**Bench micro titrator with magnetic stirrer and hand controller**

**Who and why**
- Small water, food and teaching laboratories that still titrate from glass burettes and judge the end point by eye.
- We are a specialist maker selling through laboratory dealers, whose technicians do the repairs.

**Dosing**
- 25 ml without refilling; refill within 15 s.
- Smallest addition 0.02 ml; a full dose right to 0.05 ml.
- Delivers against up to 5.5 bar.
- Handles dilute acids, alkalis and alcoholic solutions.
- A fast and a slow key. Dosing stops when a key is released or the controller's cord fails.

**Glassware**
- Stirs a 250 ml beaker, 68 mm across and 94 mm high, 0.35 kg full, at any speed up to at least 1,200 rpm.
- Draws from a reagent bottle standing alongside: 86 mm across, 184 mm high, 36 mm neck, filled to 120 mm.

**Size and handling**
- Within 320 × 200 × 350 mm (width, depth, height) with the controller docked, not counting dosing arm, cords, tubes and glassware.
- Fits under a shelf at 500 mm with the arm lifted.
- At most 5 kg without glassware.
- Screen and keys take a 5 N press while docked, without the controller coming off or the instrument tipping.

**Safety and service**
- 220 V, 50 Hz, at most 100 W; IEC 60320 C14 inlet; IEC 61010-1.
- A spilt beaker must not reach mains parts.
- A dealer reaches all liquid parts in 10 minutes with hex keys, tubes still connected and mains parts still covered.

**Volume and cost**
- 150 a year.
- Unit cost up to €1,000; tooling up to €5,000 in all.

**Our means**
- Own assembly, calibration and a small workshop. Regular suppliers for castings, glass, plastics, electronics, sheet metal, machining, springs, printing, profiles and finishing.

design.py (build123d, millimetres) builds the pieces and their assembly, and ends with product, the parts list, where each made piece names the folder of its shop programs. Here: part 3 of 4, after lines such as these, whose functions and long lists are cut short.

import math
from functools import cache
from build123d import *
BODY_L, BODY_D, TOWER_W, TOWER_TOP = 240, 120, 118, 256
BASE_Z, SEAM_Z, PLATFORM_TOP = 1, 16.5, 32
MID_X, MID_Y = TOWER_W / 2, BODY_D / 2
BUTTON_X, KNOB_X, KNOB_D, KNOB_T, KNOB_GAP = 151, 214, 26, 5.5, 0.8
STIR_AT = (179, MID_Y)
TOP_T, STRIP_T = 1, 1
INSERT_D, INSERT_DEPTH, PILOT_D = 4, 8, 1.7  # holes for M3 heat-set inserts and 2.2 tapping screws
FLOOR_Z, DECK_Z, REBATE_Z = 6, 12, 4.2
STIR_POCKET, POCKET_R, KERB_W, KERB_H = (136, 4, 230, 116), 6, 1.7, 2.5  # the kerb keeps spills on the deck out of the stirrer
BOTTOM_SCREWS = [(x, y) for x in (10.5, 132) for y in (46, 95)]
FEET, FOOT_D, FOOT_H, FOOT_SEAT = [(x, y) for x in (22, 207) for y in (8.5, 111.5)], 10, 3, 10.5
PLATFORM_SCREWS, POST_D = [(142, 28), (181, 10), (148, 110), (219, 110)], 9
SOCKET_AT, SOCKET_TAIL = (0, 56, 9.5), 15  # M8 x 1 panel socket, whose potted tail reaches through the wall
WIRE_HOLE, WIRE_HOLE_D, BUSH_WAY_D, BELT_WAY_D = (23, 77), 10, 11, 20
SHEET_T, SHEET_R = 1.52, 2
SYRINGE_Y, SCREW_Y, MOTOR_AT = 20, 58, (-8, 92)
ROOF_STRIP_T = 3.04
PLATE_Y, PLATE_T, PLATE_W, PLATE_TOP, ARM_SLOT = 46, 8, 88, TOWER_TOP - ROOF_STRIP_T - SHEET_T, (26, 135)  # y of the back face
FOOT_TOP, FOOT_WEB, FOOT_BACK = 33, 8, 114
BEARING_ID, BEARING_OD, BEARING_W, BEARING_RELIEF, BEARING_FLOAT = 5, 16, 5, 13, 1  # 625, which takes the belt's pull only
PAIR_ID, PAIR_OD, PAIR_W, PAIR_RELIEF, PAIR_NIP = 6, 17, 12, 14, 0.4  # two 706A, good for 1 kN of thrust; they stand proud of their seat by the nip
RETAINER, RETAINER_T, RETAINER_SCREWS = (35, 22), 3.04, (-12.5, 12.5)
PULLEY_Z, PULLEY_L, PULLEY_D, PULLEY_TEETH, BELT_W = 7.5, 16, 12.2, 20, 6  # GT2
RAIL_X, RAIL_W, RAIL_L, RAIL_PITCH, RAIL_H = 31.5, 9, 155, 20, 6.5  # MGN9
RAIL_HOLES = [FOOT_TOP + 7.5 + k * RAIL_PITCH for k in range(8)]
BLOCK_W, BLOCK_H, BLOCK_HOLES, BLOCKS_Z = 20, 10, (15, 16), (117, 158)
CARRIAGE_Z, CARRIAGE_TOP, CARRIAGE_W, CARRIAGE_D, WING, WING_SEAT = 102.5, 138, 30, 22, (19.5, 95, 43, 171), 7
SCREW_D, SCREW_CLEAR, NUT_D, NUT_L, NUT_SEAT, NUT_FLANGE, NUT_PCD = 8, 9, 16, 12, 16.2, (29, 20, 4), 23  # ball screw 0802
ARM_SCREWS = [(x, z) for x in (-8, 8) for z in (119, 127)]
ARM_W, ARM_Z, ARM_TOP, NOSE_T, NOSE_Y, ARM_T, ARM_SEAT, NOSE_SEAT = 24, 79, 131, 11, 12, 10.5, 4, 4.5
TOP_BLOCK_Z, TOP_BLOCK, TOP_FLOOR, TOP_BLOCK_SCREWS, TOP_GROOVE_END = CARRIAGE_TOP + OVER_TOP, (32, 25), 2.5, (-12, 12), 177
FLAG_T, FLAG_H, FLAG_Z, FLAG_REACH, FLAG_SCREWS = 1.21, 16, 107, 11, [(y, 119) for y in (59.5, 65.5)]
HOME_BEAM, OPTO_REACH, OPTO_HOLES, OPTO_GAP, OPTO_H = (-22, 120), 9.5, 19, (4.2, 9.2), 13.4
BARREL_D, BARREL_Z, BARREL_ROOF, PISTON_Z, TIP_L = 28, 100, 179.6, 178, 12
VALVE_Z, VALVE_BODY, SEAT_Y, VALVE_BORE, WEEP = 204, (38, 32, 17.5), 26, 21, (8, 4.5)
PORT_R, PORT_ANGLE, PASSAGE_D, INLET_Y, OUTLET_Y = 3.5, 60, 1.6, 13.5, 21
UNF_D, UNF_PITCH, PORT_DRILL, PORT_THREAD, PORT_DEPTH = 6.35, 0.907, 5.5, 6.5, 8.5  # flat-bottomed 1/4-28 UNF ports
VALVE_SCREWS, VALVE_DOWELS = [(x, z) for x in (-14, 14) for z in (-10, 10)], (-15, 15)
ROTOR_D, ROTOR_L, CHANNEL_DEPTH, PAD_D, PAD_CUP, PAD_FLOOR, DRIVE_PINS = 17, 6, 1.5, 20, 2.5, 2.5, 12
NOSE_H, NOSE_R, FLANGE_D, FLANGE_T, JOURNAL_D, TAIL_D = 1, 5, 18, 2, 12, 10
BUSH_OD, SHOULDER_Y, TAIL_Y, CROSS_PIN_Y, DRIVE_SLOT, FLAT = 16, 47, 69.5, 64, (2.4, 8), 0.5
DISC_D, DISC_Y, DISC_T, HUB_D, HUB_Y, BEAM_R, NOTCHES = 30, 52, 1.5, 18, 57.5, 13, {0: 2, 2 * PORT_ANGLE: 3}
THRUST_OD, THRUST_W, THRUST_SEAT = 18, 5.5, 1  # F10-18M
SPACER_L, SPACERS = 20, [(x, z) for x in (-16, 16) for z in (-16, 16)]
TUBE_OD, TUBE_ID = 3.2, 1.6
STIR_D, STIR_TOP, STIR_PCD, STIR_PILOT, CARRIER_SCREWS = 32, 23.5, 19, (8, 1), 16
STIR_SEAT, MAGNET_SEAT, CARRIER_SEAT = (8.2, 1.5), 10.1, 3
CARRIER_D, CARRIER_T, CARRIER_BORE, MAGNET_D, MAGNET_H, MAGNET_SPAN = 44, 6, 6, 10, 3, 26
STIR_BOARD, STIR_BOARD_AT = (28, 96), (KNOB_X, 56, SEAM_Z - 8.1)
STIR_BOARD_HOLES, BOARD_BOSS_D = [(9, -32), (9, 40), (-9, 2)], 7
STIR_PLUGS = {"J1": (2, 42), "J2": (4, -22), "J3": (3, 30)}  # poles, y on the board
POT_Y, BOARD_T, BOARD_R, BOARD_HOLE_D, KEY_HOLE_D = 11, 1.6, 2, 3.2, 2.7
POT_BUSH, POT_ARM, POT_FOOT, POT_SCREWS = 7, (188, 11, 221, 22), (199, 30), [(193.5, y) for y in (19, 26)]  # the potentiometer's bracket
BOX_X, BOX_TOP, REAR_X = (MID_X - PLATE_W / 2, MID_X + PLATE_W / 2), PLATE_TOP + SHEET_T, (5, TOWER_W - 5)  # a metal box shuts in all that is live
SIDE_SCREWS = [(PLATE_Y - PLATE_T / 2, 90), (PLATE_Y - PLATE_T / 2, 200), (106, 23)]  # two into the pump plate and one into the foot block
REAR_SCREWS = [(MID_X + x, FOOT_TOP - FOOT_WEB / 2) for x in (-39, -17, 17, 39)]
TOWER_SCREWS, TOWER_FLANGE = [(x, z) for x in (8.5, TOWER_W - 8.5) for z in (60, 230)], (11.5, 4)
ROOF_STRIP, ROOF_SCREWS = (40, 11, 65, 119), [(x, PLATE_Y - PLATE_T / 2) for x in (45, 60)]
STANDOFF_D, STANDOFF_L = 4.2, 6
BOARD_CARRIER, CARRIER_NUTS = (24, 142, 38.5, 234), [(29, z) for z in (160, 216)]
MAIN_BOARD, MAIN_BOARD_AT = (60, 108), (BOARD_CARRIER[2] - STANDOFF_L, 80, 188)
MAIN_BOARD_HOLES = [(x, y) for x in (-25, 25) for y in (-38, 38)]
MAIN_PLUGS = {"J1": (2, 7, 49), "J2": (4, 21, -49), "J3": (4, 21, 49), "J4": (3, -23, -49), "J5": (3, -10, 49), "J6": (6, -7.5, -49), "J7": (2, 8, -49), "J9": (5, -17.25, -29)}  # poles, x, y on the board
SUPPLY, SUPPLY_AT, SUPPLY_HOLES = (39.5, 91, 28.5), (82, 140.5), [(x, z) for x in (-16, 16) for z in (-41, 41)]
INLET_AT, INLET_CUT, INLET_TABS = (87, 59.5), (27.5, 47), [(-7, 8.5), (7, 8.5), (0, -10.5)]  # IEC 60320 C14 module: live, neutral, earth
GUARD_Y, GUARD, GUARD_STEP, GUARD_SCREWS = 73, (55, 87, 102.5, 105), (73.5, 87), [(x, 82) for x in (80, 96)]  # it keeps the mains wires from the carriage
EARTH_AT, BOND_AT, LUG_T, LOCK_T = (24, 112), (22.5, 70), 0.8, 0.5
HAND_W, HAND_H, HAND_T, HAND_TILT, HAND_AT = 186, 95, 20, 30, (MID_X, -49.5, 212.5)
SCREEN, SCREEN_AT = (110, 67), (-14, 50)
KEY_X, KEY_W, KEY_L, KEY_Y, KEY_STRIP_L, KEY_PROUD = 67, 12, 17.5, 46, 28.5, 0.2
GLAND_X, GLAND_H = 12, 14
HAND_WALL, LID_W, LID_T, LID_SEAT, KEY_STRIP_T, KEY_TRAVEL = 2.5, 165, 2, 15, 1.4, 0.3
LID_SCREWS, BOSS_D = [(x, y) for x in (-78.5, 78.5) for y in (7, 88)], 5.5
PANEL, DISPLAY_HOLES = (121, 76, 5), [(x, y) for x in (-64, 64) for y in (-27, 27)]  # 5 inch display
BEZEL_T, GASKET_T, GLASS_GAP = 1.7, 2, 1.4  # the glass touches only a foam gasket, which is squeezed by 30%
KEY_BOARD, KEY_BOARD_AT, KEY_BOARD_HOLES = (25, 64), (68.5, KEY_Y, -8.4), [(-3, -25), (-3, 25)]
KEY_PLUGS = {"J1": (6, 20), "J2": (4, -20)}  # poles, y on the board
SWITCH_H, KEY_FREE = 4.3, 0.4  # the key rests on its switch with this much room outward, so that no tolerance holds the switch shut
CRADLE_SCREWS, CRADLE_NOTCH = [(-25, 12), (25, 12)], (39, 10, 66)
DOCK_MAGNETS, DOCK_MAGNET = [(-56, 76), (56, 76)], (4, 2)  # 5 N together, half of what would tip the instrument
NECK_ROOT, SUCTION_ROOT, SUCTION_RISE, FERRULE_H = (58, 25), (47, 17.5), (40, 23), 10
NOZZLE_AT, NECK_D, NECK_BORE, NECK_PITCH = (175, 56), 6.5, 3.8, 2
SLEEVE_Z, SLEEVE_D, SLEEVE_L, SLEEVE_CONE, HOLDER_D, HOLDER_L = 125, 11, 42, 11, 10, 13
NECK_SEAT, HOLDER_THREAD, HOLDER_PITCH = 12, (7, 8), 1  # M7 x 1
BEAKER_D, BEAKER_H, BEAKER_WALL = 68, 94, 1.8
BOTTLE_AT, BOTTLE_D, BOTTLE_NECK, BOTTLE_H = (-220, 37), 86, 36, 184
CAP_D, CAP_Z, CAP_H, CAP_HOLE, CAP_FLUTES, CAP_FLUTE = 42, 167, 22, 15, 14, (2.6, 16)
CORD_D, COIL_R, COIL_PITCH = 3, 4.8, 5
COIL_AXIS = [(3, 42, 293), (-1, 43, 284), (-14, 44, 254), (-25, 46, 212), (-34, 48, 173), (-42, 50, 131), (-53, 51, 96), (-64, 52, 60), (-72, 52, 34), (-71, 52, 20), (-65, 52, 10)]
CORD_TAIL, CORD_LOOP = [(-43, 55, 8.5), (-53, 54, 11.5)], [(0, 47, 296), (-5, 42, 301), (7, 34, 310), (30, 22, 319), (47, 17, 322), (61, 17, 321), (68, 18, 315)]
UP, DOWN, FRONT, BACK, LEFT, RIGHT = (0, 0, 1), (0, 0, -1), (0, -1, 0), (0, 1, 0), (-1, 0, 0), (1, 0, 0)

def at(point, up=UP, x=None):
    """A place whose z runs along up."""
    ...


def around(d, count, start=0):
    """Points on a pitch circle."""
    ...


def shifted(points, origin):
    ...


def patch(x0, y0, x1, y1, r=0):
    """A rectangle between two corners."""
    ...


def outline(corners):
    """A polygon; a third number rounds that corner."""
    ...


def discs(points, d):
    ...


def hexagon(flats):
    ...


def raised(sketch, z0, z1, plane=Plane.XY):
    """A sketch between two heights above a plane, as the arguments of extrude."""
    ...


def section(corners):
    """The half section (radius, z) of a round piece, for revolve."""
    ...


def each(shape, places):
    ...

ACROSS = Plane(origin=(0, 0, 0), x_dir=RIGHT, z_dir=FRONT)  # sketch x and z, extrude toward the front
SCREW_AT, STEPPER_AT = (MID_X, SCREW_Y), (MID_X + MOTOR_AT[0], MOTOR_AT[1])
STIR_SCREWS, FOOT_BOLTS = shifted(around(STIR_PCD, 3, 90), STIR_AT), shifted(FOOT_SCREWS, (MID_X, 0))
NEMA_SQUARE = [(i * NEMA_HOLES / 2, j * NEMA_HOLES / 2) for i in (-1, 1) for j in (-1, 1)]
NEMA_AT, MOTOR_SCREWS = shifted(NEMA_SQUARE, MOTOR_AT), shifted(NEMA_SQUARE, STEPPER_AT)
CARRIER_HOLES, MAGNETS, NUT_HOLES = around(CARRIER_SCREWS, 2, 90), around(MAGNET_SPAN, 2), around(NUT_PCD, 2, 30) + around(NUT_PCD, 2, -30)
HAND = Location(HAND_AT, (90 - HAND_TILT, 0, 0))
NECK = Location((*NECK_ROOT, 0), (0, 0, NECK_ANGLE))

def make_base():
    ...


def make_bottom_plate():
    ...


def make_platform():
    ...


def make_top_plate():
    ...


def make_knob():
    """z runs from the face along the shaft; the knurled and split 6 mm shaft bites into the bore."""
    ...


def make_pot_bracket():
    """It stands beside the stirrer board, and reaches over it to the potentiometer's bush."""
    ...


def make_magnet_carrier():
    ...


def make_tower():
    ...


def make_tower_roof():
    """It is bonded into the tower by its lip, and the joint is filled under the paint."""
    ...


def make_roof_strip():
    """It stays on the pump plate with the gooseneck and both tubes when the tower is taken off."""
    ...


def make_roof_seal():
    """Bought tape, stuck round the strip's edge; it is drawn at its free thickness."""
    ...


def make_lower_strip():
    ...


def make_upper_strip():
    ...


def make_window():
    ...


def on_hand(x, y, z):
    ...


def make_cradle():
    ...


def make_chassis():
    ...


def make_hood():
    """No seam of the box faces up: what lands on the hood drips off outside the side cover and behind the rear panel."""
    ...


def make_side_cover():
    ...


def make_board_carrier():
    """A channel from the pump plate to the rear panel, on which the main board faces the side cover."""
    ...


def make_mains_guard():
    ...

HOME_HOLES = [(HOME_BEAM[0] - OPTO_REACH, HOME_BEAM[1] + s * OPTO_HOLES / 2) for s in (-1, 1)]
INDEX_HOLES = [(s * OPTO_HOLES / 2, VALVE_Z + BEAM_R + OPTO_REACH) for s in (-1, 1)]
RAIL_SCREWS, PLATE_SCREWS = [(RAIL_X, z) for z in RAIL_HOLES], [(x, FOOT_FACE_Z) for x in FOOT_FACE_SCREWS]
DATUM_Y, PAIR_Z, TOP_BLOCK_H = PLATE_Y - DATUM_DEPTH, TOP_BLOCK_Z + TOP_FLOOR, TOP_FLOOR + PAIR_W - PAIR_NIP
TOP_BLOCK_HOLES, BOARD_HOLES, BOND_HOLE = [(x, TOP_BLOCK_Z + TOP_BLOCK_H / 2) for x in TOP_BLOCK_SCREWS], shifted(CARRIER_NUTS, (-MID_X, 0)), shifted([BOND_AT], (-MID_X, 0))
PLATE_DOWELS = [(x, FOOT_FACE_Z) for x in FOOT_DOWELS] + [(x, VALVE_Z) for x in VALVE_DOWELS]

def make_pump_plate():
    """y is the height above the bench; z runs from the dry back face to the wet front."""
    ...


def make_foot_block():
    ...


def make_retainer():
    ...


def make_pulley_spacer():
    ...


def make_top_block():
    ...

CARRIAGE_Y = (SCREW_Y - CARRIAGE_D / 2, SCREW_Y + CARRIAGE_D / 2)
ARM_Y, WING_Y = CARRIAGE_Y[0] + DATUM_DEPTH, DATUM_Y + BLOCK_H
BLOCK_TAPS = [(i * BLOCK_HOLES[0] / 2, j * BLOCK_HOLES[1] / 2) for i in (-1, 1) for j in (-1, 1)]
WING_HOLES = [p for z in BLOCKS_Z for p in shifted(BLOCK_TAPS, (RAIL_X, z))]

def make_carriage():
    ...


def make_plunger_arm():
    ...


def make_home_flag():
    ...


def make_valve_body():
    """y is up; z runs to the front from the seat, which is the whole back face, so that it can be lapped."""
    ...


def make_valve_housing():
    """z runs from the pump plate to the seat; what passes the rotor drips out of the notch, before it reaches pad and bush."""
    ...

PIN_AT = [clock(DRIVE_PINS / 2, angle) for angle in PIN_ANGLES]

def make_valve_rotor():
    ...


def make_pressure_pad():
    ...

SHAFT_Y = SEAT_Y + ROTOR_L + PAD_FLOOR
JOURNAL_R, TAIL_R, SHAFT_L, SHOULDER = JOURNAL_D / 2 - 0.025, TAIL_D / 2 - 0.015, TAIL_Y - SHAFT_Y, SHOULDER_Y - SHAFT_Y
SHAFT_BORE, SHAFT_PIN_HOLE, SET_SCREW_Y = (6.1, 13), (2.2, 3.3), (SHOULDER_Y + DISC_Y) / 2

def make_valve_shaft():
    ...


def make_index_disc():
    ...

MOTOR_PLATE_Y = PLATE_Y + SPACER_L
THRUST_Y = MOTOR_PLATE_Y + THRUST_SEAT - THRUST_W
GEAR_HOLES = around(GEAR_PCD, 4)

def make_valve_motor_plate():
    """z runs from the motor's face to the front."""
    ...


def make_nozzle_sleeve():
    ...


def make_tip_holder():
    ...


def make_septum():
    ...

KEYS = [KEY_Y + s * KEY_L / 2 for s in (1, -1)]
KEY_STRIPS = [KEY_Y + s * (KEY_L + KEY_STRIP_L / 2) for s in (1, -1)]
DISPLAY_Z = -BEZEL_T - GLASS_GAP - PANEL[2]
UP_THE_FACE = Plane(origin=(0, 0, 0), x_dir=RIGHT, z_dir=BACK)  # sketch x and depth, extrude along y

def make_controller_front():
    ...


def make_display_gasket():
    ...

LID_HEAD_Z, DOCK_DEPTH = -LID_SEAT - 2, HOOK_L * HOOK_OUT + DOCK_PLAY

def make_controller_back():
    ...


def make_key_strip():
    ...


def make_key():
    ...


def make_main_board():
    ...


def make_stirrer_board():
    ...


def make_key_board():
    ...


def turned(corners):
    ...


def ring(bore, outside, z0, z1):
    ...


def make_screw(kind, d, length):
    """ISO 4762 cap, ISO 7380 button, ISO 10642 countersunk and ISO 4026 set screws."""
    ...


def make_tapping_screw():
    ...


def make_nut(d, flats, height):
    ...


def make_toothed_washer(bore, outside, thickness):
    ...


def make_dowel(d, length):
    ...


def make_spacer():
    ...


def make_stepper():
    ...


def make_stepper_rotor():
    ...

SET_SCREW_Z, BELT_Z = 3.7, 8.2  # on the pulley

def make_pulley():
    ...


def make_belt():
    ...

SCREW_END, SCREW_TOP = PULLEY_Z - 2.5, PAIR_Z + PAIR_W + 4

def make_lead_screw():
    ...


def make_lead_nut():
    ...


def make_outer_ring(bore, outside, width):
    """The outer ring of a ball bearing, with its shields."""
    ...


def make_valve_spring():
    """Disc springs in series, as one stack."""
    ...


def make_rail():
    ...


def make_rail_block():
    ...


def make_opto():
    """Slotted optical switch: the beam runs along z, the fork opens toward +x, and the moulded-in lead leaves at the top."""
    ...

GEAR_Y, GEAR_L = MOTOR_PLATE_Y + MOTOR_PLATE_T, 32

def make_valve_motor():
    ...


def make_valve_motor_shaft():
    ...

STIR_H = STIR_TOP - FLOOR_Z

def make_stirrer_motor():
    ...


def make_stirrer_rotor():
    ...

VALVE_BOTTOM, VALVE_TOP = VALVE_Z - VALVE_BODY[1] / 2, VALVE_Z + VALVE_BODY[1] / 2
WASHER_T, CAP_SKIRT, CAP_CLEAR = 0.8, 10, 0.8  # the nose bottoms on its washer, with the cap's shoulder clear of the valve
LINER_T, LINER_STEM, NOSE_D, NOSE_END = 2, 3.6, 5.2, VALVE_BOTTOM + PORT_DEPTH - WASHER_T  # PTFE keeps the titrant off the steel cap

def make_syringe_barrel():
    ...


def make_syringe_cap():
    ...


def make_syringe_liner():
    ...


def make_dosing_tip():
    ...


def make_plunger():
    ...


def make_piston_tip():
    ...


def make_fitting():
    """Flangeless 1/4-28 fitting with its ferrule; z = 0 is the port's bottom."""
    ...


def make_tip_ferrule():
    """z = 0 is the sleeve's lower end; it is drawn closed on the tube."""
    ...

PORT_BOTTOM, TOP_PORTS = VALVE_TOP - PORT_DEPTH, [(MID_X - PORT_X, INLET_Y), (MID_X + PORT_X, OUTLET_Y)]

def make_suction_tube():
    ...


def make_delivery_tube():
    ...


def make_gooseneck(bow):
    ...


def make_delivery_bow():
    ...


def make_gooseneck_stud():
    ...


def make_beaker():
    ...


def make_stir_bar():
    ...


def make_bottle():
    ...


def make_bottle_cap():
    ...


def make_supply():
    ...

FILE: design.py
def make_inlet():
    """z = 0 is the panel's outer face; the appliance coupler lies below the fuse drawer and the rocker."""
    w, h = INLET_CUT[0] / 2 - 0.1, INLET_CUT[1] / 2 - 0.1
    with BuildPart() as part:
        extrude(patch(-w - 1.8, -h - 1.6, w + 1.8, h + 1.6, 2), 2, dir=UP)
        extrude(**raised(patch(-w, -h, w, h, 1.2), -22, 0))
        for s in (-1, 1):
            extrude(**raised(outline([(s * w, -SHEET_T), (s * (w + 0.6), -SHEET_T), (s * w, -8)]), -5, 5, ACROSS))
        extrude(**raised(outline([(-12, -21), (12, -21), (12, -10), (7, -5), (-7, -5), (-12, -10)]), -15, 2), mode=Mode.SUBTRACT)
        extrude(**raised(patch(-8, -17, -6, -13) + patch(6, -17, 8, -13) + patch(-1, -13, 1, -9), -15, -2))
        extrude(**raised(patch(-11, -3, 11, 5, 1), 2, 2.6))
        extrude(**raised(outline([(-9, 2), (9, 2), (9, 6), (0, 4), (-9, 4)]), -20, -9, ACROSS))
        for x, y in INLET_TABS:
            extrude(**raised(patch(x - 0.4, y - 2.4, x + 0.4, y + 2.4), -30, -22))
    return part.part


def make_receptacle():
    """An insulated flag receptacle on a 4.8 tab of the inlet; its wire leaves along y."""
    with BuildPart() as part:
        extrude(**raised(patch(-2.3, -3.8, 2.3, 3.8, 0.5), -33, -22.5))
        extrude(**raised(discs([(0, 30.5)], 4.4), 0, 11, UP_THE_FACE))
        extrude(**raised(patch(-0.38, -2.4, 0.38, 2.4), -30.2, -22), mode=Mode.SUBTRACT)
    return part.part


def make_earth_lug():
    with BuildPart() as part:
        extrude(discs([(0, 0)], 8) + patch(0, -2, 8, 2) - discs([(0, 0)], 4.3), LUG_T, dir=UP)
        extrude(**raised(patch(6, -2, 11, 2), 0, 3.4))
    return part.part


def make_cable_bush():
    """Its slit end snaps out beneath the base's deck."""
    r, end = WIRE_HOLE_D / 2 - 0.05, DECK_Z - FOOT_TOP - 0.1
    with BuildPart() as part:
        revolve(section([(r - 0.7, 1), (r + 1.8, 1), (r + 1.8, 0), (r, 0), (r, end), (r + 0.45, end), (r - 0.3, end - 1.5), (r - 0.7, end - 1.5)]), Axis.Z)
        extrude(**raised(patch(-r - 1, -0.7, r + 1, 0.7) + patch(-0.7, -r - 1, 0.7, r + 1), end - 1.5, end + 8), mode=Mode.SUBTRACT)
    return part.part


def make_xh(poles):
    """An upright JST XH header with its keyed plug."""
    w = (poles - 1) * 1.25 + 2.45
    with BuildPart() as part:
        extrude(patch(-w, -2.9, w, 2.9), 7, dir=UP)
        extrude(**raised(patch(0.8 - w, -2, w - 0.8, 2.1), 7, 9.8))
        extrude(**raised(patch(-w, -2.6, w, 2.1), 9, 9.8))
    return part.part


def make_ph(poles):
    """A side-entry JST PH header with its keyed plug; the wires leave toward -x."""
    w = poles + 0.95
    with BuildPart() as part:
        extrude(patch(0, -w, 7.6, w), 4.8, dir=UP)
        extrude(**raised(patch(-2, 0.6 - w, 0, w - 0.6), 0.4, 4.4))
    return part.part

def make_cord_socket():
    with BuildPart() as part:
        extrude(hexagon(10), 3, dir=UP)
        revolve(section([(0, -SOCKET_TAIL), (3.3, -SOCKET_TAIL), (3.3, -8), (4, -8), (4, 10), (0, 10)]), Axis.Z)
    return part.part


def make_cord_plug():
    return turned([(4, 3.5), (5, 3.5), (5, 13), (4.5, 13), (4.5, 26), (2.6, 33), (0, 33), (0, 10), (4, 10)])


def make_gland():
    """The domed cap nut has a round collar and a hexagon with turned corners."""
    with BuildPart() as part:
        extrude(**raised(hexagon(13), 5, GLAND_H - 1))
        revolve(section([(0, 5), (7.2, 5), (7.2, GLAND_H - 3), (5.2, GLAND_H - 1), (0, GLAND_H - 1)]), Axis.Z, mode=Mode.INTERSECT)
        revolve(section([(0, -6), (5, -6), (5, 3.5), (7.4, 3.5, 0.6), (7.4, 5.5, 0.6), (6.3, 5.5), (6.3, GLAND_H, 2.5), (0, GLAND_H)]), Axis.Z)
        extrude(**raised(hexagon(13), 0, 2))
        extrude(**raised(discs([(0, 0)], CORD_D), -6, GLAND_H), mode=Mode.SUBTRACT)
    return part.part


def make_display():
    w, h, t = PANEL
    with BuildPart() as part:
        extrude(patch(-w / 2, -h / 2, w / 2, h / 2), t, dir=UP)
        extrude(**raised(patch(-67.5, -31, 67.5, 31, 2) - discs(DISPLAY_HOLES, 2.6), -BOARD_T, 0))
        extrude(**raised(patch(-20, -10, -4, 6) + patch(44, -10, 52, 0), -BOARD_T - 4, -BOARD_T))
    return part.part


def make_tact_switch():
    with BuildPart() as part:
        extrude(patch(-3, -3, 3, 3), 3.5, dir=UP)
        revolve(section([(0, 2 - KEY_TRAVEL), (2.25, 2 - KEY_TRAVEL), (2.25, 2.6), (1.8, 2.6), (1.8, 3.5), (0, 3.5)]), Axis.Z, mode=Mode.SUBTRACT)
    return part.part


def make_tact_plunger():
    return turned([(0, 2), (2.2, 2), (2.2, 2.6), (1.75, 2.6), (1.75, SWITCH_H), (0, SWITCH_H)])


BUTTON_TRAVEL = 1.5


def make_button():
    return turned([(0, -20), (5, -20), (5, -14), (6, -14), (6, 0), (7.5, 0), (7.5, 0.6), (6.3, 1.8), (5.6, 1.8), (5.6, -2), (4.55, -2), (4.55, -4), (5.05, -4), (5.05, -5 - BUTTON_TRAVEL), (0, -5 - BUTTON_TRAVEL)])


def make_button_cap():
    return turned([(0, -5), (5, -5), (5, -4), (4.5, -4), (4.5, 1.8), (0, 1.8)])


def make_potentiometer():
    """z runs from the mounting face along the shaft; the board lies 6.5 below the axis."""
    with BuildPart() as part:
        extrude(**raised(patch(-4.75, -6.5, 4.75, 4.85), -7, 0))
        extrude(discs([(0, 0)], POT_BUSH), 5, dir=UP)
        revolve(section([(0, -4.05), (3.85, -4.05), (3.85, -1.95), (3.03, -1.95), (3.03, 5), (0, 5)]), Axis.Z, mode=Mode.SUBTRACT)
    return part.part


POT_SHAFT = POT_Y + KNOB_GAP + KNOB_T - 2


def make_potentiometer_shaft():
    with BuildPart() as part:
        revolve(section([(0, -4), (3.8, -4), (3.8, -2), (3, -2), (3, POT_SHAFT), (0, POT_SHAFT)]), Axis.Z)
        extrude(**raised(discs(around(6.2, 18), 0.8) + patch(-4, -0.5, 4, 0.5), 6, POT_SHAFT), mode=Mode.SUBTRACT)
    return part.part


# ================================================================ assembly
if __name__ == "__main__":
    PUMP = Pos(MID_X, 0, 0)
    MAIN, STIR, KEYB = at(MAIN_BOARD_AT, LEFT, FRONT), at(STIR_BOARD_AT), HAND * at(KEY_BOARD_AT, DOWN, LEFT)
    plate_front = PLATE_Y - PLATE_T
    valve = lambda y: at((MID_X, y, VALVE_Z), BACK)
    on_plate = lambda points, y, up: [at((MID_X + x, y, z), up) for x, z in points]
    on_level = lambda points, z, up=UP: [at((x, y, z), up) for x, y in points]
    home, index = at((MID_X + HOME_BEAM[0], PLATE_Y, HOME_BEAM[1]), BACK), at((MID_X, PLATE_Y, VALVE_Z + BEAM_R), BACK, DOWN)
    main_plug = {ref: MAIN * Pos(x, y, BOARD_T) for ref, (_, x, y) in MAIN_PLUGS.items()}
    stir_plug = {ref: STIR * Pos(-STIR_BOARD[0] / 2, y, BOARD_T) for ref, (_, y) in STIR_PLUGS.items()}
    key_plug = {ref: KEYB * Pos(KEY_BOARD[0] / 2, y, BOARD_T) * Rot(0, 0, 180) for ref, (_, y) in KEY_PLUGS.items()}
    supply_y, rear_y = FOOT_BACK + SHEET_T - STANDOFF_L, FOOT_BACK + SHEET_T
    on_stud = lambda height, way=RIGHT: at((EARTH_AT[0], FOOT_BACK - height, EARTH_AT[1]), FRONT, way)
    on_side = lambda x, up: [at((x, y, z), up) for y, z in SIDE_SCREWS]
    on_rear = lambda points, y, up=BACK: [at((x, y, z), up) for x, z in points]
    gland, inlet, bond = HAND * at((GLAND_X, HAND_H, -HAND_T / 2), BACK), at((INLET_AT[0], rear_y, INLET_AT[1]), BACK, LEFT), at((BOND_AT[0], PLATE_Y, BOND_AT[1]), BACK, UP)
    cap, button, sunk = (lambda d, l, kind=kind: make_screw(kind, d, l) for kind in ("cap", "button", "countersunk"))
    insert, magnet, standoff = ring(3, INSERT_D, -6, 0), make_dowel(MAGNET_D, MAGNET_H), ring(3, STANDOFF_D, 0, STANDOFF_L)
    clinch_nut, strip_z = turned([(1.5, -0.9), (STANDOFF_D / 2, -0.9), (STANDOFF_D / 2, 0), (3.15, 0), (3.15, 1.5), (1.5, 1.5)]), TOWER_TOP - ROOF_STRIP_T

    assembly = Compound(children=[
        Location((0, 0, 0)) * make_base(),  # Base-1
        Location((0, 0, REBATE_Z - SHEET_T)) * make_bottom_plate(),  # Bottom plate-1
        *each(button(3, 6), on_level(BOTTOM_SCREWS, REBATE_Z - SHEET_T, DOWN)),  # Bottom screw
        *each(turned([(0, 0), (0, -FOOT_H), (4.2, -FOOT_H), (FOOT_D / 2, 0)]), on_level(FEET, FOOT_H)),  # Foot
        at(SOCKET_AT, LEFT) * make_cord_socket(),  # Cord socket-1
        at(SOCKET_AT, LEFT) * make_cord_plug(),  # Cord plug-1
        # stirrer
        Location((0, 0, 0)) * make_platform(),  # Platform-1
        Location((0, 0, 0)) * make_top_plate(),  # Top plate-1
        *each(insert, on_level(PLATFORM_SCREWS, FLOOR_Z, DOWN)),  # Platform insert
        *each(sunk(3, 10), on_level(PLATFORM_SCREWS, BASE_Z, DOWN)),  # Platform screw
        at((*STIR_AT, FLOOR_Z)) * make_stirrer_motor(),  # Stirrer motor-1
        at((*STIR_AT, FLOOR_Z)) * make_stirrer_rotor(),  # Stirrer rotor-1
        *each(sunk(3, 8), on_level(STIR_SCREWS, BASE_Z, DOWN)),  # Stirrer motor screw
        at((*STIR_AT, STIR_TOP)) * make_magnet_carrier(),  # Magnet carrier-1
        *each(cap(3, 6), on_level(shifted(CARRIER_HOLES, STIR_AT), STIR_TOP + CARRIER_T - CARRIER_SEAT)),  # Carrier screw
        *each(magnet, on_level(shifted(MAGNETS, STIR_AT), STIR_TOP + CARRIER_T - MAGNET_H)),  # Stirrer magnet
        STIR * make_stirrer_board(),  # Stirrer board-1
        *each(button(3, 8), [STIR * Pos(x, y, BOARD_T) for x, y in STIR_BOARD_HOLES]),  # Stirrer board screw
        stir_plug["J1"] * make_ph(2),  # Stirrer supply plug-1
        stir_plug["J2"] * make_ph(4),  # Button plug-1
        stir_plug["J3"] * make_ph(3),  # Stirrer motor plug-1
        at((KNOB_X, POT_Y, SEAM_Z), FRONT) * make_potentiometer(),  # Potentiometer-1
        at((KNOB_X, POT_Y, SEAM_Z), FRONT) * make_potentiometer_shaft(),  # Potentiometer shaft-1
        Location((0, 0, 0)) * make_pot_bracket(),  # Potentiometer bracket-1
        at((KNOB_X, POT_Y - SHEET_T, SEAM_Z), FRONT) * make_nut(POT_BUSH, 10, 2),  # Potentiometer nut-1
        *each(button(3, 6), on_level(POT_SCREWS, FLOOR_Z + SHEET_T)),  # Bracket screw
        at((KNOB_X, -KNOB_GAP - KNOB_T, SEAM_Z), BACK) * make_knob(),  # Knob-1
        at((BUTTON_X, 0, SEAM_Z), FRONT) * make_button(),  # Button-1
        at((BUTTON_X, 0, SEAM_Z), FRONT) * ring(9.1, 11.2, -2, 1.8),  # Button lens-1
        at((BUTTON_X, 0, SEAM_Z), FRONT) * make_button_cap(),  # Button cap-1
        at((BUTTON_X, STIR_POCKET[1], SEAM_Z), BACK) * make_nut(12, 14, 2.4),  # Button nut-1
        # pump frame and drive
        PUMP * make_foot_block(),  # Foot block-1
        *each(cap(4, 12), on_level(FOOT_BOLTS, DECK_Z, DOWN)),  # Foot block screw
        at((*WIRE_HOLE, FOOT_TOP)) * make_cable_bush(),  # Cable bush-1
        at((MID_X, PLATE_Y, 0), FRONT) * make_pump_plate(),  # Pump plate-1
        *each(cap(4, 16), on_plate(PLATE_SCREWS, plate_front, FRONT)),  # Pump plate screw
        *each(make_dowel(3, 10), on_plate(PLATE_DOWELS[:2], PLATE_Y - 5, BACK)),  # Frame dowel
        at((*STEPPER_AT, FOOT_TOP)) * make_stepper(),  # Pump motor-1
        at((*STEPPER_AT, FOOT_TOP)) * make_stepper_rotor(),  # Pump motor rotor-1
        *each(cap(3, 12), on_level(MOTOR_SCREWS, FOOT_TOP - FOOT_WEB, DOWN)),  # Pump motor screw
        *each(make_pulley(), on_level([SCREW_AT, STEPPER_AT], PULLEY_Z)),  # Pulley
        *each(make_screw("set", 3, 5), [at((x + 7, y, PULLEY_Z + SET_SCREW_Z), RIGHT) for x, y in (SCREW_AT, STEPPER_AT)]),  # Pulley set screw
        PUMP * Pos(0, 0, PULLEY_Z + BELT_Z) * make_belt(),  # Belt-1
        at((*SCREW_AT, 0)) * make_lead_screw(),  # Lead screw-1
        at((*SCREW_AT, PULLEY_Z + PULLEY_L)) * make_pulley_spacer(),  # Pulley spacer-1
        at((*SCREW_AT, SCREW_END)) * make_nut(5, 8, 2.5),  # Lead screw lock nut-1
        at((*SCREW_AT, FOOT_TOP - BEARING_W)) * ring(BEARING_ID, BEARING_ID + 3.5, 0, BEARING_W),  # Bearing inner ring-1
        at((*SCREW_AT, FOOT_TOP - BEARING_W)) * make_outer_ring(BEARING_ID, BEARING_OD, BEARING_W),  # Bearing outer ring-1
        at((*SCREW_AT, TOP_BLOCK_Z)) * make_top_block(),  # Top block-1
        *each(cap(3, 14), on_plate(TOP_BLOCK_HOLES, plate_front, FRONT)),  # Top block screw
        at((*SCREW_AT, PAIR_Z)) * ring(PAIR_ID, PAIR_ID + 3.5, 0, PAIR_W),  # Fixed bearing inner ring-1
        at((*SCREW_AT, PAIR_Z)) * make_outer_ring(PAIR_ID, PAIR_OD, PAIR_W),  # Fixed bearing outer ring-1
        at((*SCREW_AT, PAIR_Z + PAIR_W)) * make_nut(PAIR_ID, 10, 3),  # Fixed bearing nut-1
        at((*SCREW_AT, PAIR_Z + PAIR_W)) * make_retainer(),  # Bearing retainer-1
        *each(sunk(3, 10), on_level([(MID_X + x, SCREW_Y) for x in RETAINER_SCREWS], PAIR_Z + PAIR_W + RETAINER_T)),  # Retainer screw
        at((MID_X + RAIL_X, DATUM_Y, FOOT_TOP)) * make_rail(),  # Rail-1
        *each(make_rail_block(), [at((MID_X + RAIL_X, DATUM_Y, z)) for z in BLOCKS_Z]),  # Rail block
        *each(cap(4, 12), on_plate(RAIL_SCREWS, plate_front, FRONT)),  # Rail screw
        PUMP * make_carriage(),  # Carriage-1
        *each(cap(3, 10), on_plate(WING_HOLES, CARRIAGE_Y[1] - WING_SEAT, BACK)),  # Carriage screw
        at((*SCREW_AT, CARRIAGE_Z)) * make_lead_nut(),  # Lead nut-1
        *each(cap(3, 8), on_level(shifted(NUT_HOLES, SCREW_AT), CARRIAGE_Z - NUT_FLANGE[2], DOWN)),  # Lead nut screw
        PUMP * make_plunger_arm(),  # Plunger arm-1
        *each(cap(3, 12), on_plate(ARM_SCREWS, ARM_Y - ARM_T + ARM_SEAT, FRONT)),  # Arm screw
        PUMP * make_home_flag(),  # Home flag-1
        *each(button(3, 6), [at((MID_X - CARRIAGE_W / 2 - FLAG_T, *p), LEFT) for p in FLAG_SCREWS]),  # Flag screw
        *each(make_opto(), [home, index]),  # Optical switch
        *each(cap(3, 8), on_plate(HOME_HOLES + INDEX_HOLES, PLATE_Y + 3, BACK)),  # Optical switch screw
        # syringe
        at((MID_X, SYRINGE_Y, 0)) * make_syringe_barrel(),  # Syringe barrel-1
        at((MID_X, SYRINGE_Y, 0)) * make_syringe_cap(),  # Syringe cap-1
        at((MID_X, SYRINGE_Y, 0)) * make_syringe_liner(),  # Syringe liner-1
        at((MID_X, SYRINGE_Y, NOSE_END)) * ring(PASSAGE_D, NOSE_D, 0, WASHER_T),  # Sealing washer-1
        at((MID_X, SYRINGE_Y, ARM_Z + NOSE_T)) * make_plunger(),  # Plunger-1
        at((MID_X, SYRINGE_Y, PISTON_Z - TIP_L)) * make_piston_tip(),  # Piston tip-1
        at((MID_X, SYRINGE_Y, ARM_Z + NOSE_SEAT), DOWN) * cap(4, 12),  # Plunger screw-1
        # valve
        at((MID_X, SEAT_Y, VALVE_Z), FRONT) * make_valve_body(),  # Valve body-1
        at((MID_X, plate_front, VALVE_Z), FRONT) * make_valve_housing(),  # Valve housing-1
        *each(ring(3.2, 7, 0, 0.5), on_plate(shifted(VALVE_SCREWS, (0, VALVE_Z)), SEAT_Y - VALVE_BODY[2], FRONT)),  # Valve washer
        *each(cap(3, 35), on_plate(shifted(VALVE_SCREWS, (0, VALVE_Z)), SEAT_Y - VALVE_BODY[2] - 0.5, FRONT)),  # Valve screw
        *each(make_dowel(3, 22), on_plate(PLATE_DOWELS[2:], SEAT_Y - 5, BACK)),  # Valve dowel
        valve(SEAT_Y) * make_valve_rotor(),  # Valve rotor-1
        valve(SEAT_Y + ROTOR_L) * make_pressure_pad(),  # Pressure pad-1
        *each(make_dowel(2, 8), [valve(SEAT_Y + ROTOR_L - 3) * Pos(*p, 0) for p in PIN_AT]),  # Drive pin
        valve(SHAFT_Y) * make_valve_shaft(),  # Valve shaft-1
        valve(plate_front) * turned([(JOURNAL_D / 2 + 0.3, 0), (BUSH_OD / 2, 0), (BUSH_OD / 2, PLATE_T - 0.4), (BUSH_OD / 2 - 0.4, PLATE_T), (JOURNAL_D / 2, PLATE_T), (JOURNAL_D / 2, 0.3)]),  # Valve bush-1
        valve(SHOULDER_Y) * make_index_disc(),  # Index disc-1
        at((MID_X + TAIL_R - FLAT + 4, SET_SCREW_Y, VALVE_Z), RIGHT) * make_screw("set", 3, 4),  # Disc set screw-1
        valve(HUB_Y) * make_valve_spring(),  # Valve spring-1
        valve(THRUST_Y) * turned([(TAIL_D / 2, 0), (THRUST_OD / 2 - 0.1, 0), (THRUST_OD / 2 - 0.1, 1.6), (8.2, 1.6), (8.2, 3.9), (5.8, 3.9), (5.8, 1.6), (TAIL_D / 2, 1.6)]),  # Thrust bearing-1
        valve(THRUST_Y) * ring(TAIL_D + 0.2, THRUST_OD, 3.9, THRUST_W),  # Thrust bearing seat-1
        *each(make_spacer(), on_plate(shifted(SPACERS, (0, VALVE_Z)), PLATE_Y, BACK)),  # Spacer
        at((MID_X, GEAR_Y, VALVE_Z), FRONT) * make_valve_motor_plate(),  # Valve motor plate-1
        *each(cap(3, 12), on_plate(shifted(SPACERS, (0, VALVE_Z)), GEAR_Y, BACK)),  # Motor plate screw
        valve(GEAR_Y) * make_valve_motor(),  # Valve motor-1
        valve(GEAR_Y) * make_valve_motor_shaft(),  # Valve motor shaft-1
        at((MID_X - 4, CROSS_PIN_Y, VALVE_Z), RIGHT) * make_dowel(2, 8),  # Cross pin-1
        *each(sunk(3, 10), on_plate(shifted(GEAR_HOLES, (0, VALVE_Z)), MOTOR_PLATE_Y, FRONT)),  # Valve motor screw
        *each(make_fitting(), on_level(TOP_PORTS, PORT_BOTTOM)),  # Tube fitting
        # chassis
        Location((0, 0, 0)) * make_chassis(),  # Chassis-1
        *each(button(3, 6), on_rear(REAR_SCREWS + CARRIER_NUTS, rear_y)),  # Chassis rear screw
        Location((0, 0, 0)) * make_hood(),  # Hood-1
        Location((0, 0, 0)) * make_side_cover(),  # Side cover-1
        *each(button(3, 6), on_side(BOX_X[1] + SHEET_T, RIGHT) + on_side(BOX_X[0] - SHEET_T, LEFT)),  # Chassis side screw
        Location((0, 0, 0)) * make_mains_guard(),  # Mains guard-1
        *each(button(3, 6), on_level(GUARD_SCREWS, FOOT_TOP + SHEET_T)),  # Guard screw
        Location((0, 0, 0)) * make_board_carrier(),  # Board carrier-1
        *each(clinch_nut, on_rear(CARRIER_NUTS, PLATE_Y + SHEET_T) + on_rear(CARRIER_NUTS, FOOT_BACK - SHEET_T, FRONT)),  # Clinch nut
        *each(cap(3, 12), on_plate(BOARD_HOLES, plate_front, FRONT)),  # Board carrier screw
        *each(standoff, [MAIN * Pos(x, y, -STANDOFF_L) for x, y in MAIN_BOARD_HOLES] + on_rear(shifted(SUPPLY_HOLES, SUPPLY_AT), rear_y, FRONT)),  # Standoff
        MAIN * make_main_board(),  # Main board-1
        *each(button(3, 6), [MAIN * Pos(x, y, BOARD_T) for x, y in MAIN_BOARD_HOLES]),  # Main board screw
        main_plug["J1"] * make_xh(2),  # Supply plug-1
        main_plug["J2"] * make_xh(4),  # Pump motor plug-1
        main_plug["J3"] * make_xh(4),  # Valve motor plug-1
        main_plug["J4"] * make_xh(3),  # Home switch plug-1
        main_plug["J5"] * make_xh(3),  # Index switch plug-1
        main_plug["J6"] * make_xh(6),  # Controller link plug-1
        main_plug["J7"] * make_xh(2),  # Stirrer feed plug-1
        main_plug["J9"] * make_xh(5),  # Encoder plug-1
        at((SUPPLY_AT[0], supply_y, SUPPLY_AT[1]), FRONT) * make_supply(),  # Power supply-1
        *each(cap(3, 8), [at((x, supply_y - 4, z), FRONT) for x, z in shifted(SUPPLY_HOLES, SUPPLY_AT)]),  # Supply screw
        inlet * make_inlet(),  # Mains inlet-1
        *each(make_receptacle(), [inlet * Pos(*p, 0) for p in INLET_TABS]),  # Mains receptacle
        at((EARTH_AT[0], rear_y, EARTH_AT[1]), FRONT) * turned([(0, 0), (2, 0), (2, 11.5), (1.55, 12), (0, 12)]),  # Earth stud-1
        *each(make_earth_lug(), [on_stud(0), on_stud(LUG_T + LOCK_T + 3.2, DOWN), bond * Pos(0, 0, LOCK_T)]),  # Earth lug
        *each(make_toothed_washer(4.3, 8, LOCK_T), [on_stud(LUG_T), bond]),  # Earth lock washer
        *each(make_nut(4, 7, 3.2), [on_stud(LUG_T + LOCK_T), on_stud(2 * LUG_T + LOCK_T + 3.2)]),  # Earth nut
        bond * Pos(0, 0, LOCK_T + LUG_T) * cap(4, 8),  # Earth screw-1
        # tower
        Location((0, 0, 0)) * make_tower(),  # Tower-1
        Location((0, 0, 0)) * make_tower_roof(),  # Tower roof-1
        *each(insert, on_level(shifted(CRADLE_SCREWS, (MID_X, 0)), TOWER_TOP)),  # Tower insert
        *each(cap(3, 6), on_rear(TOWER_SCREWS, rear_y)),  # Tower screw
        at((MID_X, STRIP_T, 0), FRONT) * make_lower_strip(),  # Lower slot strip-1
        at((MID_X, STRIP_T, 0), FRONT) * make_window(),  # Window-1
        at((MID_X, STRIP_T, 0), FRONT) * make_upper_strip(),  # Upper slot strip-1
        PUMP * make_cradle(),  # Cradle-1
        *each(button(3, 6), on_level(shifted(CRADLE_SCREWS, (MID_X, 0)), TOWER_TOP + SHEET_T)),  # Cradle screw
        # gooseneck
        Location((0, 0, strip_z)) * make_roof_strip(),  # Roof strip-1
        Location((0, 0, strip_z)) * make_roof_seal(),  # Roof seal-1
        *each(sunk(3, 12), on_level(ROOF_SCREWS, TOWER_TOP)),  # Roof strip screw
        at((*SUCTION_ROOT, strip_z)) * turned([(TUBE_OD / 2, -1.5), (4.5, -1.5), (4.5, 0), (3, 0), (3, ROOF_STRIP_T), (4.5, ROOF_STRIP_T), (4.5, ROOF_STRIP_T + 1.5), (TUBE_OD / 2, ROOF_STRIP_T + 1.5)]),  # Grommet-1
        at((*NECK_ROOT, TOWER_TOP)) * make_gooseneck_stud(),  # Gooseneck stud-1
        at((*NECK_ROOT, strip_z), DOWN) * make_toothed_washer(8.4, 15, 0.8),  # Gooseneck lock washer-1
        at((*NECK_ROOT, strip_z - 0.8), DOWN) * make_nut(8, 13, 4),  # Gooseneck nut-1
        NECK * make_gooseneck(False),  # Gooseneck riser-1
        NECK * make_gooseneck(True),  # Gooseneck bow-1
        at((*NOZZLE_AT, SLEEVE_Z)) * make_nozzle_sleeve(),  # Nozzle sleeve-1
        at((*NOZZLE_AT, SLEEVE_Z)) * make_tip_ferrule(),  # Tip ferrule-1
        at((*NOZZLE_AT, SLEEVE_Z - HOLDER_L)) * make_tip_holder(),  # Tip holder-1
        at((*NOZZLE_AT, SLEEVE_Z - HOLDER_L)) * make_dosing_tip(),  # Dosing tip-1
        Location((0, 0, 0)) * make_delivery_tube(),  # Delivery tube-1
        NECK * make_delivery_bow(),  # Delivery tube bow-1
        # controller
        HAND * make_controller_front(),  # Controller front-1
        HAND * make_controller_back(),  # Controller back-1
        *each(make_tapping_screw(), [HAND * at((x, y, LID_HEAD_Z), DOWN) for x, y in LID_SCREWS]),  # Controller screw
        *each(make_dowel(*DOCK_MAGNET), [HAND * Pos(x, y, -HAND_T) for x, y in DOCK_MAGNETS]),  # Dock magnet
        HAND * Pos(0, 0, -BEZEL_T - GASKET_T) * make_display_gasket(),  # Display gasket-1
        HAND * Pos(*SCREEN_AT, DISPLAY_Z) * make_display(),  # Display-1
        *each(make_tapping_screw(), [HAND * at((x, y, DISPLAY_Z - BOARD_T), DOWN) for x, y in shifted(DISPLAY_HOLES, SCREEN_AT)]),  # Display screw
        *each(make_key_strip(), [HAND * Pos(KEY_X, y, 0) for y in KEY_STRIPS]),  # Key strip
        *each(make_key(), [HAND * Pos(KEY_X, y, 0) for y in KEYS]),  # Key
        KEYB * make_key_board(),  # Key board-1
        *each(make_tapping_screw(), [KEYB * Pos(x, y, BOARD_T) for x, y in KEY_BOARD_HOLES]),  # Key board screw
        *each(make_tact_switch(), [HAND * Pos(KEY_X, y, KEY_BOARD_AT[2]) for y in KEYS]),  # Key switch
        *each(make_tact_plunger(), [HAND * Pos(KEY_X, y, KEY_BOARD_AT[2]) for y in KEYS]),  # Key switch plunger
        key_plug["J1"] * make_ph(6),  # Cord end plug-1
        key_plug["J2"] * make_ph(4),  # Display plug-1
        gland * make_gland(),  # Gland-1
        gland * at((0, 0, -HAND_WALL), DOWN) * make_nut(10, 13, 3),  # Gland nut-1
        # glassware
        at((*STIR_AT, PLATFORM_TOP)) * make_beaker(),  # Beaker-1
        at((*STIR_AT, PLATFORM_TOP + BEAKER_WALL + 3.5), RIGHT) * make_stir_bar(),  # Stir bar-1
        Location((*BOTTLE_AT, 0), (0, 0, -82)) * make_bottle(),  # Bottle-1
        at((*BOTTLE_AT, BOTTLE_H)) * make_septum(),  # Septum-1

        at((*BOTTLE_AT, CAP_Z)) * make_bottle_cap(),  # Bottle cap-1
        Location((0, 0, 0)) * make_suction_tube(),  # Suction tube-1
    ])

    # ------------------------------------------------------------ cables
    def run(body, d, corners, finish="black rubber", place=Location()):
        """A cable along straight lengths joined by bends of 3.3 diameters."""
        points = [(place * Pos(*c)).position for c in corners]
        ways = [(b - a).normalized() for a, b in zip(points, points[1:])]
        through = [(points[0], ways[0])]
        for p, u, v in zip(points[1:], ways, ways[1:]):
            half = math.radians(u.get_angle(v)) / 2
            lead, crown = 3.3 * d * math.tan(half), 3.3 * d * (1 / math.cos(half) - 1)
            through += [(p - u * lead, u), (p + (v - u).normalized() * crown, (u + v).normalized()), (p + v * lead, v)]
        return {"d": d, "finish": finish, "through": [[body, tuple(p), tuple(w)] for p, w in through + [(points[-1], ways[-1])]]}

    def coil():
        axis = Spline(*COIL_AXIS[::-1])
        count = 4 * round(axis.length / COIL_PITCH)
        frames = [Plane(axis @ (k / count), x_dir=(axis % (k / count)).cross(Vector(BACK)), z_dir=axis % (k / count)) for k in range(count + 1)]
        return [f.from_local_coords((*around(2 * COIL_R, 4)[k % 4], 0)) for k, f in enumerate(frames)]

    main_end = {ref: tuple((place * Pos(0, 0, 9.8)).position) for ref, place in main_plug.items()}
    stir_end = {ref: tuple((place * Pos(-2, 0, 2.4)).position) for ref, place in stir_plug.items()}
    lane, over, tab_y, terminal_y = BOX_X[0] + 1.7, PLATE_TOP - 4.5, rear_y - 30.5, supply_y - 11
    supply_low, supply_high = (SUPPLY_AT[1] + s * SUPPLY[1] / 2 for s in (-1, 1))
    tab_end = [(INLET_AT[0] - x, tab_y, INLET_AT[1] + y + 11) for x, y in INLET_TABS]

    def lead(ref, z, *corners, k=0, finish="grey rubber"):
        """A flat lead, or a wire, from a plug of the main board: along the side cover to a height, and on from there."""
        x, y, start = main_end[ref]
        return run("frame", 1.3, [(x, y + k, start), (lane, y + k, start), (lane, y + k, z), *corners], finish)

    normal, upward = tuple(Plane(HAND).z_dir), tuple(Plane(HAND).y_dir)
    spiral = [*map(Vector, CORD_TAIL), *coil()[1:-2], *map(Vector, CORD_LOOP)]
    ends = [Vector(-33, *SOCKET_AT[1:]), *spiral, Vector(on_hand(GLAND_X, HAND_H + GLAND_H, -HAND_T / 2))]
    cord = [["frame", tuple(ends[0]), LEFT], *(["frame" if k < len(spiral) - 4 else "controller", tuple(p), tuple((b - a).normalized())] for k, (a, p, b) in enumerate(zip(ends, spiral, ends[2:]))),
            ["controller", tuple(ends[-1]), tuple(-Vector(upward))], *run("controller", CORD_D, [(GLAND_X, 89.5, -10), (GLAND_X, 87.5, -10), (GLAND_X, 66, -15.5), (54, 66, -12.4)], place=HAND)["through"]]

    # ------------------------------------------------------------ pieces and order
    def made(material, finish, **more):
        return dict(material=material, finish=finish, **more)

    def bought(name, finish, material, grams, *threads, **more):
        return dict(bought=name, finish=finish, material=material, grams=grams, **({"threads": list(threads)} if threads else {}), **more)

    def thread(male, d, pitch, start, end):
        return {"male": male, "d": d, "pitch": pitch, "from": start, "to": end}

    def m3(points, z0, z1):
        return [thread(False, 3, 0.5, (*p, z0), (*p, z1)) for p in points]

    def copies(name, count, first=1):
        return [f"{name}-{k}" for k in range(first, first + count)]

    def put(names, way=None, travel=30, **more):
        names = [names] if isinstance(names, str) else names
        return {"put": names, **({"from": way, "travel": travel} if way else {}), **more}

    def group(name, *steps):
        return {"group": name, "steps": list(steps)}

    WHITE, SHELL, GREY, KEY_GREY, DARK = "#f4f4f4 paint", "#e8e8e8 paint", "#74767c paint", "#777a85 paint", "#3e3e3e plastic"
    ALLOY, SHEET, BRIGHT, ANODISED = "aluminium 6061-T6", "aluminium 5052-H32", "aluminium", "anodised aluminium"
    made_pieces = {
        "Base": made(ALLOY, GREY), "Bottom plate": made(SHEET, BRIGHT), "Platform": made("PA12", GREY), "Top plate": made("ABS", "#cfcfcf plastic"),
        "Knob": made("PA12", "#e6e6e6 paint"), "Magnet carrier": made(ALLOY, BRIGHT), "Tower": made("aluminium 6063-T6", SHELL), "Tower roof": made("PA12", SHELL), "Roof strip": made(SHEET, SHELL),
        "Lower slot strip": made("acrylic", DARK), "Upper slot strip": made("acrylic", DARK), "Window": made("acrylic", "clear"),
        "Cradle": made("steel DC01", WHITE), **{name: made(SHEET, BRIGHT) for name in ("Chassis", "Hood", "Side cover", "Board carrier", "Mains guard")},
        "Foot block": made(ALLOY, BRIGHT), "Pump plate": made(ALLOY, ANODISED), "Top block": made(ALLOY, BRIGHT), "Carriage": made(ALLOY, BRIGHT), "Plunger arm": made(ALLOY, ANODISED),
        "Bearing retainer": made("stainless steel 304", "stainless steel"), "Pulley spacer": made("stainless steel 303", "stainless steel"), "Home flag": made("stainless steel 304", "stainless steel"),
        "Potentiometer bracket": made("stainless steel 304", "stainless steel"), "Valve body": made("PPSU", "#e9e6dc plastic"), "Valve housing": made("PPSU", "#e9e6dc plastic"),
        "Valve rotor": made("PTFE", "white plastic"), "Pressure pad": made("stainless steel 303", "stainless steel"), "Valve shaft": made("stainless steel 303", "stainless steel"),
        "Index disc": made(ALLOY, "black anodised aluminium"), "Valve motor plate": made(ALLOY, BRIGHT),
        "Nozzle sleeve": made("stainless steel 316", "polished stainless steel", threads=[thread(False, HOLDER_THREAD[0], HOLDER_PITCH, (0, 0, 0), (0, 0, HOLDER_THREAD[1] + 1))]),
        "Tip holder": made("PP", "#1f2f8c plastic", threads=[thread(True, HOLDER_THREAD[0], HOLDER_PITCH, (0, 0, HOLDER_L + HOLDER_THREAD[1]), (0, 0, HOLDER_L + 2))]),
        "Septum": made("rubber EPDM", "black rubber"), "Display gasket": made("foam", "black rubber"),
        "Controller front": made("PA12", "white paint"), "Controller back": made("PA12", "white paint"), "Key strip": made("PA12", KEY_GREY), "Key": made("PA12", KEY_GREY),
        "Main board": made("FR4", "green"), "Stirrer board": made("FR4", "green"), "Key board": made("FR4", "green")}
    standard = {
        "ISO7380 M3x6": ["Bottom screw", "Flag screw", "Chassis rear screw", "Chassis side screw", "Guard screw", "Bracket screw", "Main board screw", "Cradle screw"], "ISO7380 M3x8": ["Stirrer board screw"],
        "ISO10642 M3x8": ["Stirrer motor screw"], "ISO10642 M3x10": ["Platform screw", "Retainer screw", "Valve motor screw"], "ISO10642 M3x12": ["Roof strip screw"],
        "ISO4762 M3x6": ["Carrier screw", "Tower screw"], "ISO4762 M3x8": ["Lead nut screw", "Optical switch screw", "Supply screw"], "ISO4762 M3x10": ["Carriage screw"],
        "ISO4762 M3x12": ["Pump motor screw", "Arm screw", "Motor plate screw", "Board carrier screw"], "ISO4762 M3x14": ["Top block screw"], "ISO4762 M3x35": ["Valve screw"],
        "ISO4762 M4x12": ["Foot block screw", "Rail screw", "Plunger screw"], "ISO4762 M4x16": ["Pump plate screw"], "ISO4762 M4x8": ["Earth screw"], "ISO4026 M3x5": ["Pulley set screw"], "ISO4026 M3x4": ["Disc set screw"],
        "TAPPING 2.2x6.5": ["Controller screw", "Display screw", "Key board screw"], "ISO2338 3x10": ["Frame dowel"], "ISO2338 3x22": ["Valve dowel"], "ISO2338 2x8": ["Drive pin", "Cross pin"],
        "ISO4035 M5": ["Lead screw lock nut"], "ISO4035 M6x0.75": ["Fixed bearing nut"], "ISO4035 M8x1": ["Gooseneck nut"], "ISO4032 M4": ["Earth nut"], "ISO7089 M3": ["Valve washer"],
        "INSERT M3x6": ["Platform insert", "Tower insert"], "STANDOFF M3x6": ["Standoff"], "CLINCH M3": ["Clinch nut"], "STUD M4x12": ["Earth stud"], "MAGNET 10x3": ["Stirrer magnet"], "MAGNET 4x2": ["Dock magnet"],
        "FOOT 10x3": ["Foot"], "BEARING 625": ["Bearing inner ring", "Bearing outer ring"]}
    A2 = {"material": "stainless steel 304", "finish": "stainless steel"}
    # Two fixed sense resistors hold the pump's coils to 0.527 A peak, which neither a trimmer nor the firmware can raise: 0.4 N m x 0.527 / (1.2 x 1.414) = 0.124 N m at a crawl, and 0.112 at speed.
    # The ball screw gives 2750 N for 1 N m: 306 N at speed, and a stall at 342 N. That is 8.2 bar with no seal friction and 8.6 with the current 5% high, under the syringe's 10 bar (415 N).
    STEPPER, SCREW_SET = "stepper motor NEMA 17 with 1000-line encoder, 1.8 deg, 1.2 A, 3.2 ohm, 0.4 N m, for a 24 V chopper, 0.9 W", "ball screw 8 x 2, 152.5 long, with machined ends and preloaded flange nut"
    PAIR = "angular contact ball bearings 706A, matched and preloaded pair 6 x 17 x 12"
    GEARED, BRUSHLESS = "geared stepper motor 35 mm, 30:1, 24 V 0.3 A, 0.3 N m, cross-drilled shaft", "flat brushless motor 32 mm with built-in driver, 24 V 5 W, 15 mN m"
    RAIL, THRUST, SYRINGE = "linear guide MGN9H with two blocks, rail 155 tapped M4 from below", "stainless thrust ball bearing SF10-18M", "gas-tight pump syringe 25 ml, stroke 60, 10 bar, borosilicate barrel, PTFE tip, PTFE-lined 1/4-28 end"
    GOOSENECK, BUTTON = "hollow friction gooseneck 6.5 x 430 with M8x1 stud", "latching push button switch 12 mm, 24 V 2 A, with LED ring"
    POT, TACT, HOSE = "potentiometer RK097 10k, knurled split shaft, 18 teeth", "tactile switch 6 x 6 x 4.3, 5 N", "PTFE tube 3.2 x 1.6 x 510"
    plugs = {"Supply plug": "XH 2", "Pump motor plug": "XH 4", "Valve motor plug": "XH 4", "Home switch plug": "XH 3", "Index switch plug": "XH 3", "Controller link plug": "XH 6", "Stirrer feed plug": "XH 2", "Encoder plug": "XH 5",
             "Stirrer supply plug": "PH 2", "Button plug": "PH 4", "Stirrer motor plug": "PH 3", "Cord end plug": "PH 6", "Display plug": "PH 4"}
    units = {
        "Pump motor": bought(STEPPER, "black steel", "steel", 230, *m3(NEMA_SQUARE, 0, 5)), "Pump motor rotor": bought(STEPPER, "steel", "steel", 70),
        "Pulley": bought("timing pulley GT2, 20 teeth, bore 5", BRIGHT, "aluminium", 6, thread(False, 3, 0.5, (8, 0, SET_SCREW_Z), (2.5, 0, SET_SCREW_Z))),
        "Belt": bought("timing belt GT2 110 x 6", "black rubber", "rubber", 1),
        "Lead screw": bought(SCREW_SET, "steel", "bearing steel 100Cr6", 46, thread(True, 5, 0.8, (0, 0, SCREW_END), (0, 0, PULLEY_Z + 1)), thread(True, PAIR_ID, 0.75, (0, 0, SCREW_TOP), (0, 0, PAIR_Z + PAIR_W - 1.5))),
        "Lead nut": bought(SCREW_SET, "steel", "bearing steel 100Cr6", 27),
        "Fixed bearing inner ring": bought(PAIR, "steel", "bearing steel 100Cr6", 4), "Fixed bearing outer ring": bought(PAIR, "steel", "bearing steel 100Cr6", 9),
        "Rail": bought(RAIL, "steel", "stainless steel 420", 59, *[thread(False, 4, 0.7, (0, 0, z - FOOT_TOP), (0, RAIL_H, z - FOOT_TOP)) for z in RAIL_HOLES]),
        "Rail block": bought(RAIL, "steel", "stainless steel 420", 26, *[thread(False, 3, 0.5, (x, BLOCK_H, z), (x, BLOCK_H - 4, z)) for x, z in BLOCK_TAPS]),
        "Optical switch": bought("slotted optical sensor, gap 5, with moulded-in lead, 5 V 20 mA", "black plastic", "PBT-GF30", 4),
        "Syringe barrel": bought(SYRINGE, "clear", "glass", 37),
        "Syringe cap": bought(SYRINGE, "stainless steel", "stainless steel 316", 30, thread(True, UNF_D, UNF_PITCH, (0, 0, NOSE_END - 2.5), (0, 0, VALVE_BOTTOM - CAP_CLEAR))), "Syringe liner": bought(SYRINGE, "white plastic", "PTFE", 2),
        "Plunger": bought(SYRINGE, "stainless steel", "stainless steel 316", 53, thread(False, 4, 0.7, (0, 0, 0), (0, 0, 8))), "Piston tip": bought(SYRINGE, "white plastic", "PTFE", 10),
        "Sealing washer": bought("PTFE sealing washer 5.2 x 1.6 x 0.8 for a 1/4-28 port", "white plastic", "PTFE", 0.1),
        "Dosing tip": bought("PTFE capillary burette tip, bore 0.5, with a 1.8 barb for 1.6 bore tube", "white plastic", "PTFE", 0.1),
        "Tip ferrule": bought("flangeless ETFE ferrule 5.2 x 4, for 3.2 tube", "white plastic", "PTFE", 0.1),  # ETFE
        "Roof seal": bought("self-adhesive closed-cell EPDM sponge tape 3 x 2 x 235", "#b4b4b4 rubber", "foam", 0.3),
        "Tube fitting": bought("flangeless tube fitting 1/4-28 with ferrule, for 3.2 tube", "#d9c9a0 plastic", "PP", 1, thread(True, UNF_D, UNF_PITCH, (0, 0, 3), (0, 0, 9))),
        "Suction tube": bought("PTFE tube 3.2 x 1.6 x 660", "#eeeeee plastic", "PTFE", 9, tube=TUBE_OD, flexible=True),
        "Delivery tube": bought(HOSE, "#eeeeee plastic", "PTFE", 1.4, tube=TUBE_OD, flexible=True), "Delivery tube bow": bought(HOSE, "#eeeeee plastic", "PTFE", 5, tube=TUBE_OD, flexible=True),
        "Grommet": bought("rubber grommet, hole 6, panel 3", "black rubber", "rubber", 0.3),
        "Cable bush": bought("nylon snap bush, hole 10, grip 21", "black plastic", "PA6", 0.5),
        "Gooseneck lock washer": bought("toothed lock washer DIN 6797 A 8.4", "zinc steel", "spring steel", 0.5),
        "Valve spring": bought("disc springs DIN 2093 C 20 x 10.2 x 0.5, six in series, free length 6.9, 254 N", "steel", "stainless spring steel 301", 5.5),
        "Valve bush": bought("sintered bronze bush 12 x 16 x 8", "bronze", "sintered bronze", 5),
        "Thrust bearing": bought(THRUST, "steel", "stainless steel 420", 3.5), "Thrust bearing seat": bought(THRUST, "steel", "stainless steel 420", 2),
        "Spacer": bought("hexagon spacer M3 x 20, male and female", "brass", "brass C360", 4, thread(True, 3, 0.5, (0, 0, 0), (0, 0, -6)), thread(False, 3, 0.5, (0, 0, SPACER_L), (0, 0, SPACER_L - 8))),
        "Valve motor": bought(GEARED, "zinc steel", "steel", 150, *m3(GEAR_HOLES, 0, 5)), "Valve motor shaft": bought(GEARED, "steel", "stainless steel 303", 9),
        "Stirrer motor": bought(BRUSHLESS, "black steel", "steel", 30, *m3(around(STIR_PCD, 3, 90), 0, 4.2)),
        "Stirrer rotor": bought(BRUSHLESS, "steel", "steel", 25, *m3(CARRIER_HOLES, STIR_H, STIR_H - 4.2)),
        "Potentiometer": bought(POT, "green plastic", "PBT-GF30", 4, thread(True, POT_BUSH, 0.75, (0, 0, 5), (0, 0, 0))), "Potentiometer shaft": bought(POT, BRIGHT, "aluminium", 1.5),
        "Potentiometer nut": bought("panel nut M7x0.75", "nickel", "brass C360", 0.7, thread(False, POT_BUSH, 0.75, (0, 0, 0), (0, 0, 2))),
        "Button": bought(BUTTON, "chrome", "stainless steel 304", 7, thread(True, 12, 0.75, (0, 0, 0), (0, 0, -14))), "Button lens": bought(BUTTON, "#3fe0d8 plastic", "PC", 0.2),
        "Button cap": bought(BUTTON, "#f0f0f0 plastic", "PC", 0.6), "Button nut": bought("panel nut M12x0.75", "chrome", "brass C360", 1.2, thread(False, 12, 0.75, (0, 0, 0), (0, 0, 2.4))),
        "Power supply": bought("enclosed power supply IRM-30-24ST, 230 V to 24 V 31 W", "black plastic", "PC V0", 120),
